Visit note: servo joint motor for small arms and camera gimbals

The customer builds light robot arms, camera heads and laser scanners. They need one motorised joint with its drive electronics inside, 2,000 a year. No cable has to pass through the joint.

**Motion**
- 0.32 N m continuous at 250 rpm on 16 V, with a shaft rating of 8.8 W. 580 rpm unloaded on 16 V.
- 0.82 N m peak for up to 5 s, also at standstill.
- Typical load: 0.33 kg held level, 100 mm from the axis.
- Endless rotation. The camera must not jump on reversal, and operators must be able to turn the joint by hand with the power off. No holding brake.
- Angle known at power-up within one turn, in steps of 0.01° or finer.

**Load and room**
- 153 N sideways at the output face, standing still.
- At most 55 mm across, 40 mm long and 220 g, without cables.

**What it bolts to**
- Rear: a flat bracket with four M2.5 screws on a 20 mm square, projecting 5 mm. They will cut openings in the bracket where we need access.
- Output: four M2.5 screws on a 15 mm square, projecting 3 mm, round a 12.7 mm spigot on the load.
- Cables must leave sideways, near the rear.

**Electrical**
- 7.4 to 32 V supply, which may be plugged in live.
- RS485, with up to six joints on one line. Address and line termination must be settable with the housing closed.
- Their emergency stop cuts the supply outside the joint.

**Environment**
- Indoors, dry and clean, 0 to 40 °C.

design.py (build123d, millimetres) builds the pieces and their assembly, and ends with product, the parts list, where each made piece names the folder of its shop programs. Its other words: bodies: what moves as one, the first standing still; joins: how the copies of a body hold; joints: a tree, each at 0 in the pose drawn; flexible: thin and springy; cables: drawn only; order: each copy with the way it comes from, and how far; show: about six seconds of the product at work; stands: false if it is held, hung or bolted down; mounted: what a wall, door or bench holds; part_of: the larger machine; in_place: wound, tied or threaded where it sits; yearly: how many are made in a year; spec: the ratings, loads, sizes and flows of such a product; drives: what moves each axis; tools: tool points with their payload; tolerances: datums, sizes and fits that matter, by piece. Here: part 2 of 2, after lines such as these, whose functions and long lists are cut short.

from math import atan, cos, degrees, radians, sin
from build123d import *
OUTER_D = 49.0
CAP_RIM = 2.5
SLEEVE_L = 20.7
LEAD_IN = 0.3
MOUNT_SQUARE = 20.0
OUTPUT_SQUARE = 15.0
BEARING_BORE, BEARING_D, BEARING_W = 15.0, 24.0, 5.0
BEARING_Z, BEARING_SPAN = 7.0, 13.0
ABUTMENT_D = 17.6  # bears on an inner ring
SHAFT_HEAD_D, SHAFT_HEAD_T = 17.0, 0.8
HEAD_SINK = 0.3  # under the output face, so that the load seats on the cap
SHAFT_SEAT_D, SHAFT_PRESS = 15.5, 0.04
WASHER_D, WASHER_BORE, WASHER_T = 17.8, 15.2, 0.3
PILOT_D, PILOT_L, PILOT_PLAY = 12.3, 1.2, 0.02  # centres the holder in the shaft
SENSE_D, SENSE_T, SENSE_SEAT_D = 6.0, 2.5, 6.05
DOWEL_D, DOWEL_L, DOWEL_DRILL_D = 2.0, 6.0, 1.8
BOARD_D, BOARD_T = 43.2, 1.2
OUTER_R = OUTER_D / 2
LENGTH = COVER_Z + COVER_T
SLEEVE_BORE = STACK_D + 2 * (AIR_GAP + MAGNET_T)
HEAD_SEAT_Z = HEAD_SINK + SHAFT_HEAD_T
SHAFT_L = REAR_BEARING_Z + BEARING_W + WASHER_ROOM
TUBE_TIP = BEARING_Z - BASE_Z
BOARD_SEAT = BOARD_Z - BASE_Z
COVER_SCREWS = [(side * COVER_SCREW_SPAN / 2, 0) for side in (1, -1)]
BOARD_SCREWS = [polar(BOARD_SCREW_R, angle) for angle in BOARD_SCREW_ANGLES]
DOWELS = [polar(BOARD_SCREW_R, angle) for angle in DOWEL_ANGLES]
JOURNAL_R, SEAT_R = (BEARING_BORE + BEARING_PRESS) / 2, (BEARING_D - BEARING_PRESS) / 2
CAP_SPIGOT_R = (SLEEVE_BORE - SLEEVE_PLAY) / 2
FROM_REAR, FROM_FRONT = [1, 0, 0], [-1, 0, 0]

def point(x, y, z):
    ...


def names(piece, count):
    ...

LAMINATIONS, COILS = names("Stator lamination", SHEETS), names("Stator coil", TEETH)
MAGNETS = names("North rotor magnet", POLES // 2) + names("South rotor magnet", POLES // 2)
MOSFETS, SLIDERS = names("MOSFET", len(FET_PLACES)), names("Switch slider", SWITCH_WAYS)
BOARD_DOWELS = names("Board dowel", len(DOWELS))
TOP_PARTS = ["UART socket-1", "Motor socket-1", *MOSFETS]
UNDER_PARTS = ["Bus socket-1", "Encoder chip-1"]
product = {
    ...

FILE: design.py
    "order": [
        {"put": ["Base-1"]},
        {"put": ["Bearing outer ring-1", "Bearing inner ring-1"], "from": FROM_FRONT, "travel": 10},
        {"put": BOARD_DOWELS, "from": FROM_REAR, "travel": 10},
        {"group": "wound stator", "steps": [  # the die stacks the sheets, one a stroke, and they leave it as a pack
            {"put": LAMINATIONS[:1]},
            *[{"put": [sheet], "from": FROM_REAR, "travel": 5} for sheet in LAMINATIONS[1:]],
            {"put": ["Slot insulation-1"], "in_place": "poured"},  # sprayed as powder on the hot stack
            {"put": COILS, "in_place": "wound"},
            {"put": ["Thermistor-1"], "from": FROM_REAR, "travel": 5},
        ]},
        # the leads go through the open slot with only their crimps on; the sleeve is slid down over them, and then they get their plug
        {"put": ["@wound stator"], "from": FROM_FRONT, "travel": 25},
        {"put": ["Lead sleeve-1"], "from": FROM_REAR, "travel": 12},
        {"group": "rotor bell", "steps": [
            {"put": ["Front cap-1"]},
            {"put": ["Hollow shaft-1"], "from": FROM_FRONT, "travel": 30},
            {"put": ["Rotor sleeve-1"], "from": FROM_REAR, "travel": 25},
            {"put": MAGNETS, "from": FROM_REAR, "travel": 22},  # north and south in turn, each into a gap of the cap's comb
        ]},
        {"put": ["@rotor bell"], "from": FROM_FRONT, "travel": 30},  # a tube from the rear guides the shaft and backs the front inner ring
        {"put": ["Bearing outer ring-2", "Bearing inner ring-2"], "from": FROM_REAR, "travel": 15},
        {"put": ["Wave washer-1"], "from": FROM_REAR, "travel": 10},
        {"put": ["Magnet holder-1"], "from": FROM_REAR, "travel": 14},
        {"put": ["Encoder magnet-1"], "from": FROM_REAR, "travel": 10},
        {"group": "driver", "steps": [
            {"put": ["Driver board-1"]},
            {"put": UNDER_PARTS, "from": FROM_FRONT, "travel": 6},
            {"put": TOP_PARTS, "from": FROM_REAR, "travel": 6},
            {"put": ["Address switch-1", *SLIDERS], "from": FROM_REAR, "travel": 6},
        ]},
        {"put": ["@driver"], "from": FROM_REAR, "travel": 12},  # on to its dowels; the plug is held out over the rim on its leads
        {"put": names("Board screw", len(BOARD_SCREWS)), "from": FROM_REAR, "travel": 10},
        {"put": ["Motor plug-1"], "from": FROM_REAR, "travel": 2},  # pressed straight down; the leads' loop follows it
        {"put": ["Thermal pad-1"], "from": FROM_REAR, "travel": 6},
        {"put": ["Rear cover-1"], "from": FROM_REAR, "travel": 10},
        {"put": names("Cover screw", len(COVER_SCREWS)), "from": FROM_REAR, "travel": 10},
    ],
    "show": [
        {"move": {"output": 90}, "seconds": 1},
        {"move": {"output": -90}, "seconds": 1.5},
        {"move": {"output": 720}, "seconds": 2.5, "steady": True},
        {"move": {"output": 0}, "seconds": 1.5},
    ],
    # The fits, and the faces that set the washer's preload and the running gap
    "tolerances": {
        "Base": {"features": [*[{"at": [SEAT_R, 0, TUBE_TIP + z + BEARING_W / 2], "size": "JS6", "position": 0.02, "ra": 0.8} for z in (0, BEARING_SPAN)],
                              *[{"at": [SEAT_R - LEAD_IN, 0, TUBE_TIP + z], "place": 0.03} for z in (BEARING_W, BEARING_SPAN)],
                              *[{"at": [x, y, BOARD_SEAT - DOWEL_D], "size": "H7", "position": 0.05} for x, y in DOWELS],
                              {"at": [0, OUTER_R - 1, 0], "place": 0.03}]},
        "Hollow shaft": {"datums": [[SHAFT_HEAD_D / 2 - LEAD_IN, 0, HEAD_SEAT_Z], [(SHAFT_SEAT_D + SHAFT_PRESS) / 2, 0, CAP_RIM]],
                         "features": [{"at": [JOURNAL_R, 0, BEARING_Z + BEARING_W / 2], "size": "h5", "ra": 0.4},
                                      {"at": [(SHAFT_SEAT_D + SHAFT_PRESS) / 2, 0, CAP_RIM], "size": "h5"},
                                      {"at": [PILOT_D / 2, 0, SHAFT_L - PILOT_L], "size": "H7", "position": 0.03},
                                      {"at": [(PILOT_D + BEARING_BORE) / 4, 0, SHAFT_L], "place": 0.03},
                                      {"at": [SHAFT_HEAD_D / 2 - LEAD_IN, 0, HEAD_SINK], "place": 0.05}]},
        "Magnet holder": {"datums": [[0, WASHER_BORE / 2, 0], [(PILOT_D - PILOT_PLAY) / 2, 0, -PILOT_L / 2]],
                          "features": [{"at": [(PILOT_D - PILOT_PLAY) / 2, 0, -PILOT_L / 2], "size": "h7"},
                                       {"at": [SENSE_SEAT_D / 2, 0, 0], "size": "H8", "position": 0.04}]},
        "Driver board": {"features": [{"at": [*DOWELS[0], BOARD_T / 2], "size": [0, 0.05]}]},
        "Front cap": {"datums": [[ABUTMENT_D / 2 - LEAD_IN, 0, BEARING_Z], [0, 0, CAP_RIM]],
                      "features": [{"at": [SHAFT_SEAT_D / 2, 0, CAP_RIM], "size": "H6", "ra": 0.8},
                                   {"at": [CAP_SPIGOT_R, 0, CAP_RIM + 1], "size": "h7", "position": 0.03},
                                   {"at": [SHAFT_HEAD_D / 2 - LEAD_IN, 0, HEAD_SEAT_Z], "place": 0.03},
                                   {"at": [OUTER_R - LEAD_IN, 0, CAP_RIM], "place": 0.03}]},
        "Rotor sleeve": {"features": [{"at": [SLEEVE_BORE / 2, 0, SLEEVE_L / 2], "size": "H7"}, {"at": [OUTER_R - LEAD_IN, 0, SLEEVE_L], "place": 0.03}]},
    },
    "stands": False,
    "mounted": ["Rear cover-1"],
    "part_of": "robot arm or gimbal",
    # The watts are those at the shaft; at rated load it draws 15 W
    "spec": {
        "size": [LENGTH, OUTER_D, OUTER_D], "grams": 200, "volts": 16, "watts": 8.8, "rpm": 580,
        "mates": [["Rear cover-1", f"holes {MOUNT_SQUARE:g}"], ["Front cap-1", f"holes {OUTPUT_SQUARE:g}"]],
        "loads": [{"joint": "output", "newton_metres": 0.82}, {"on": "Front cap-1", "newtons": 153, "way": [0, 0, -1], "at": point(0, 0, 0)}],
    },
}
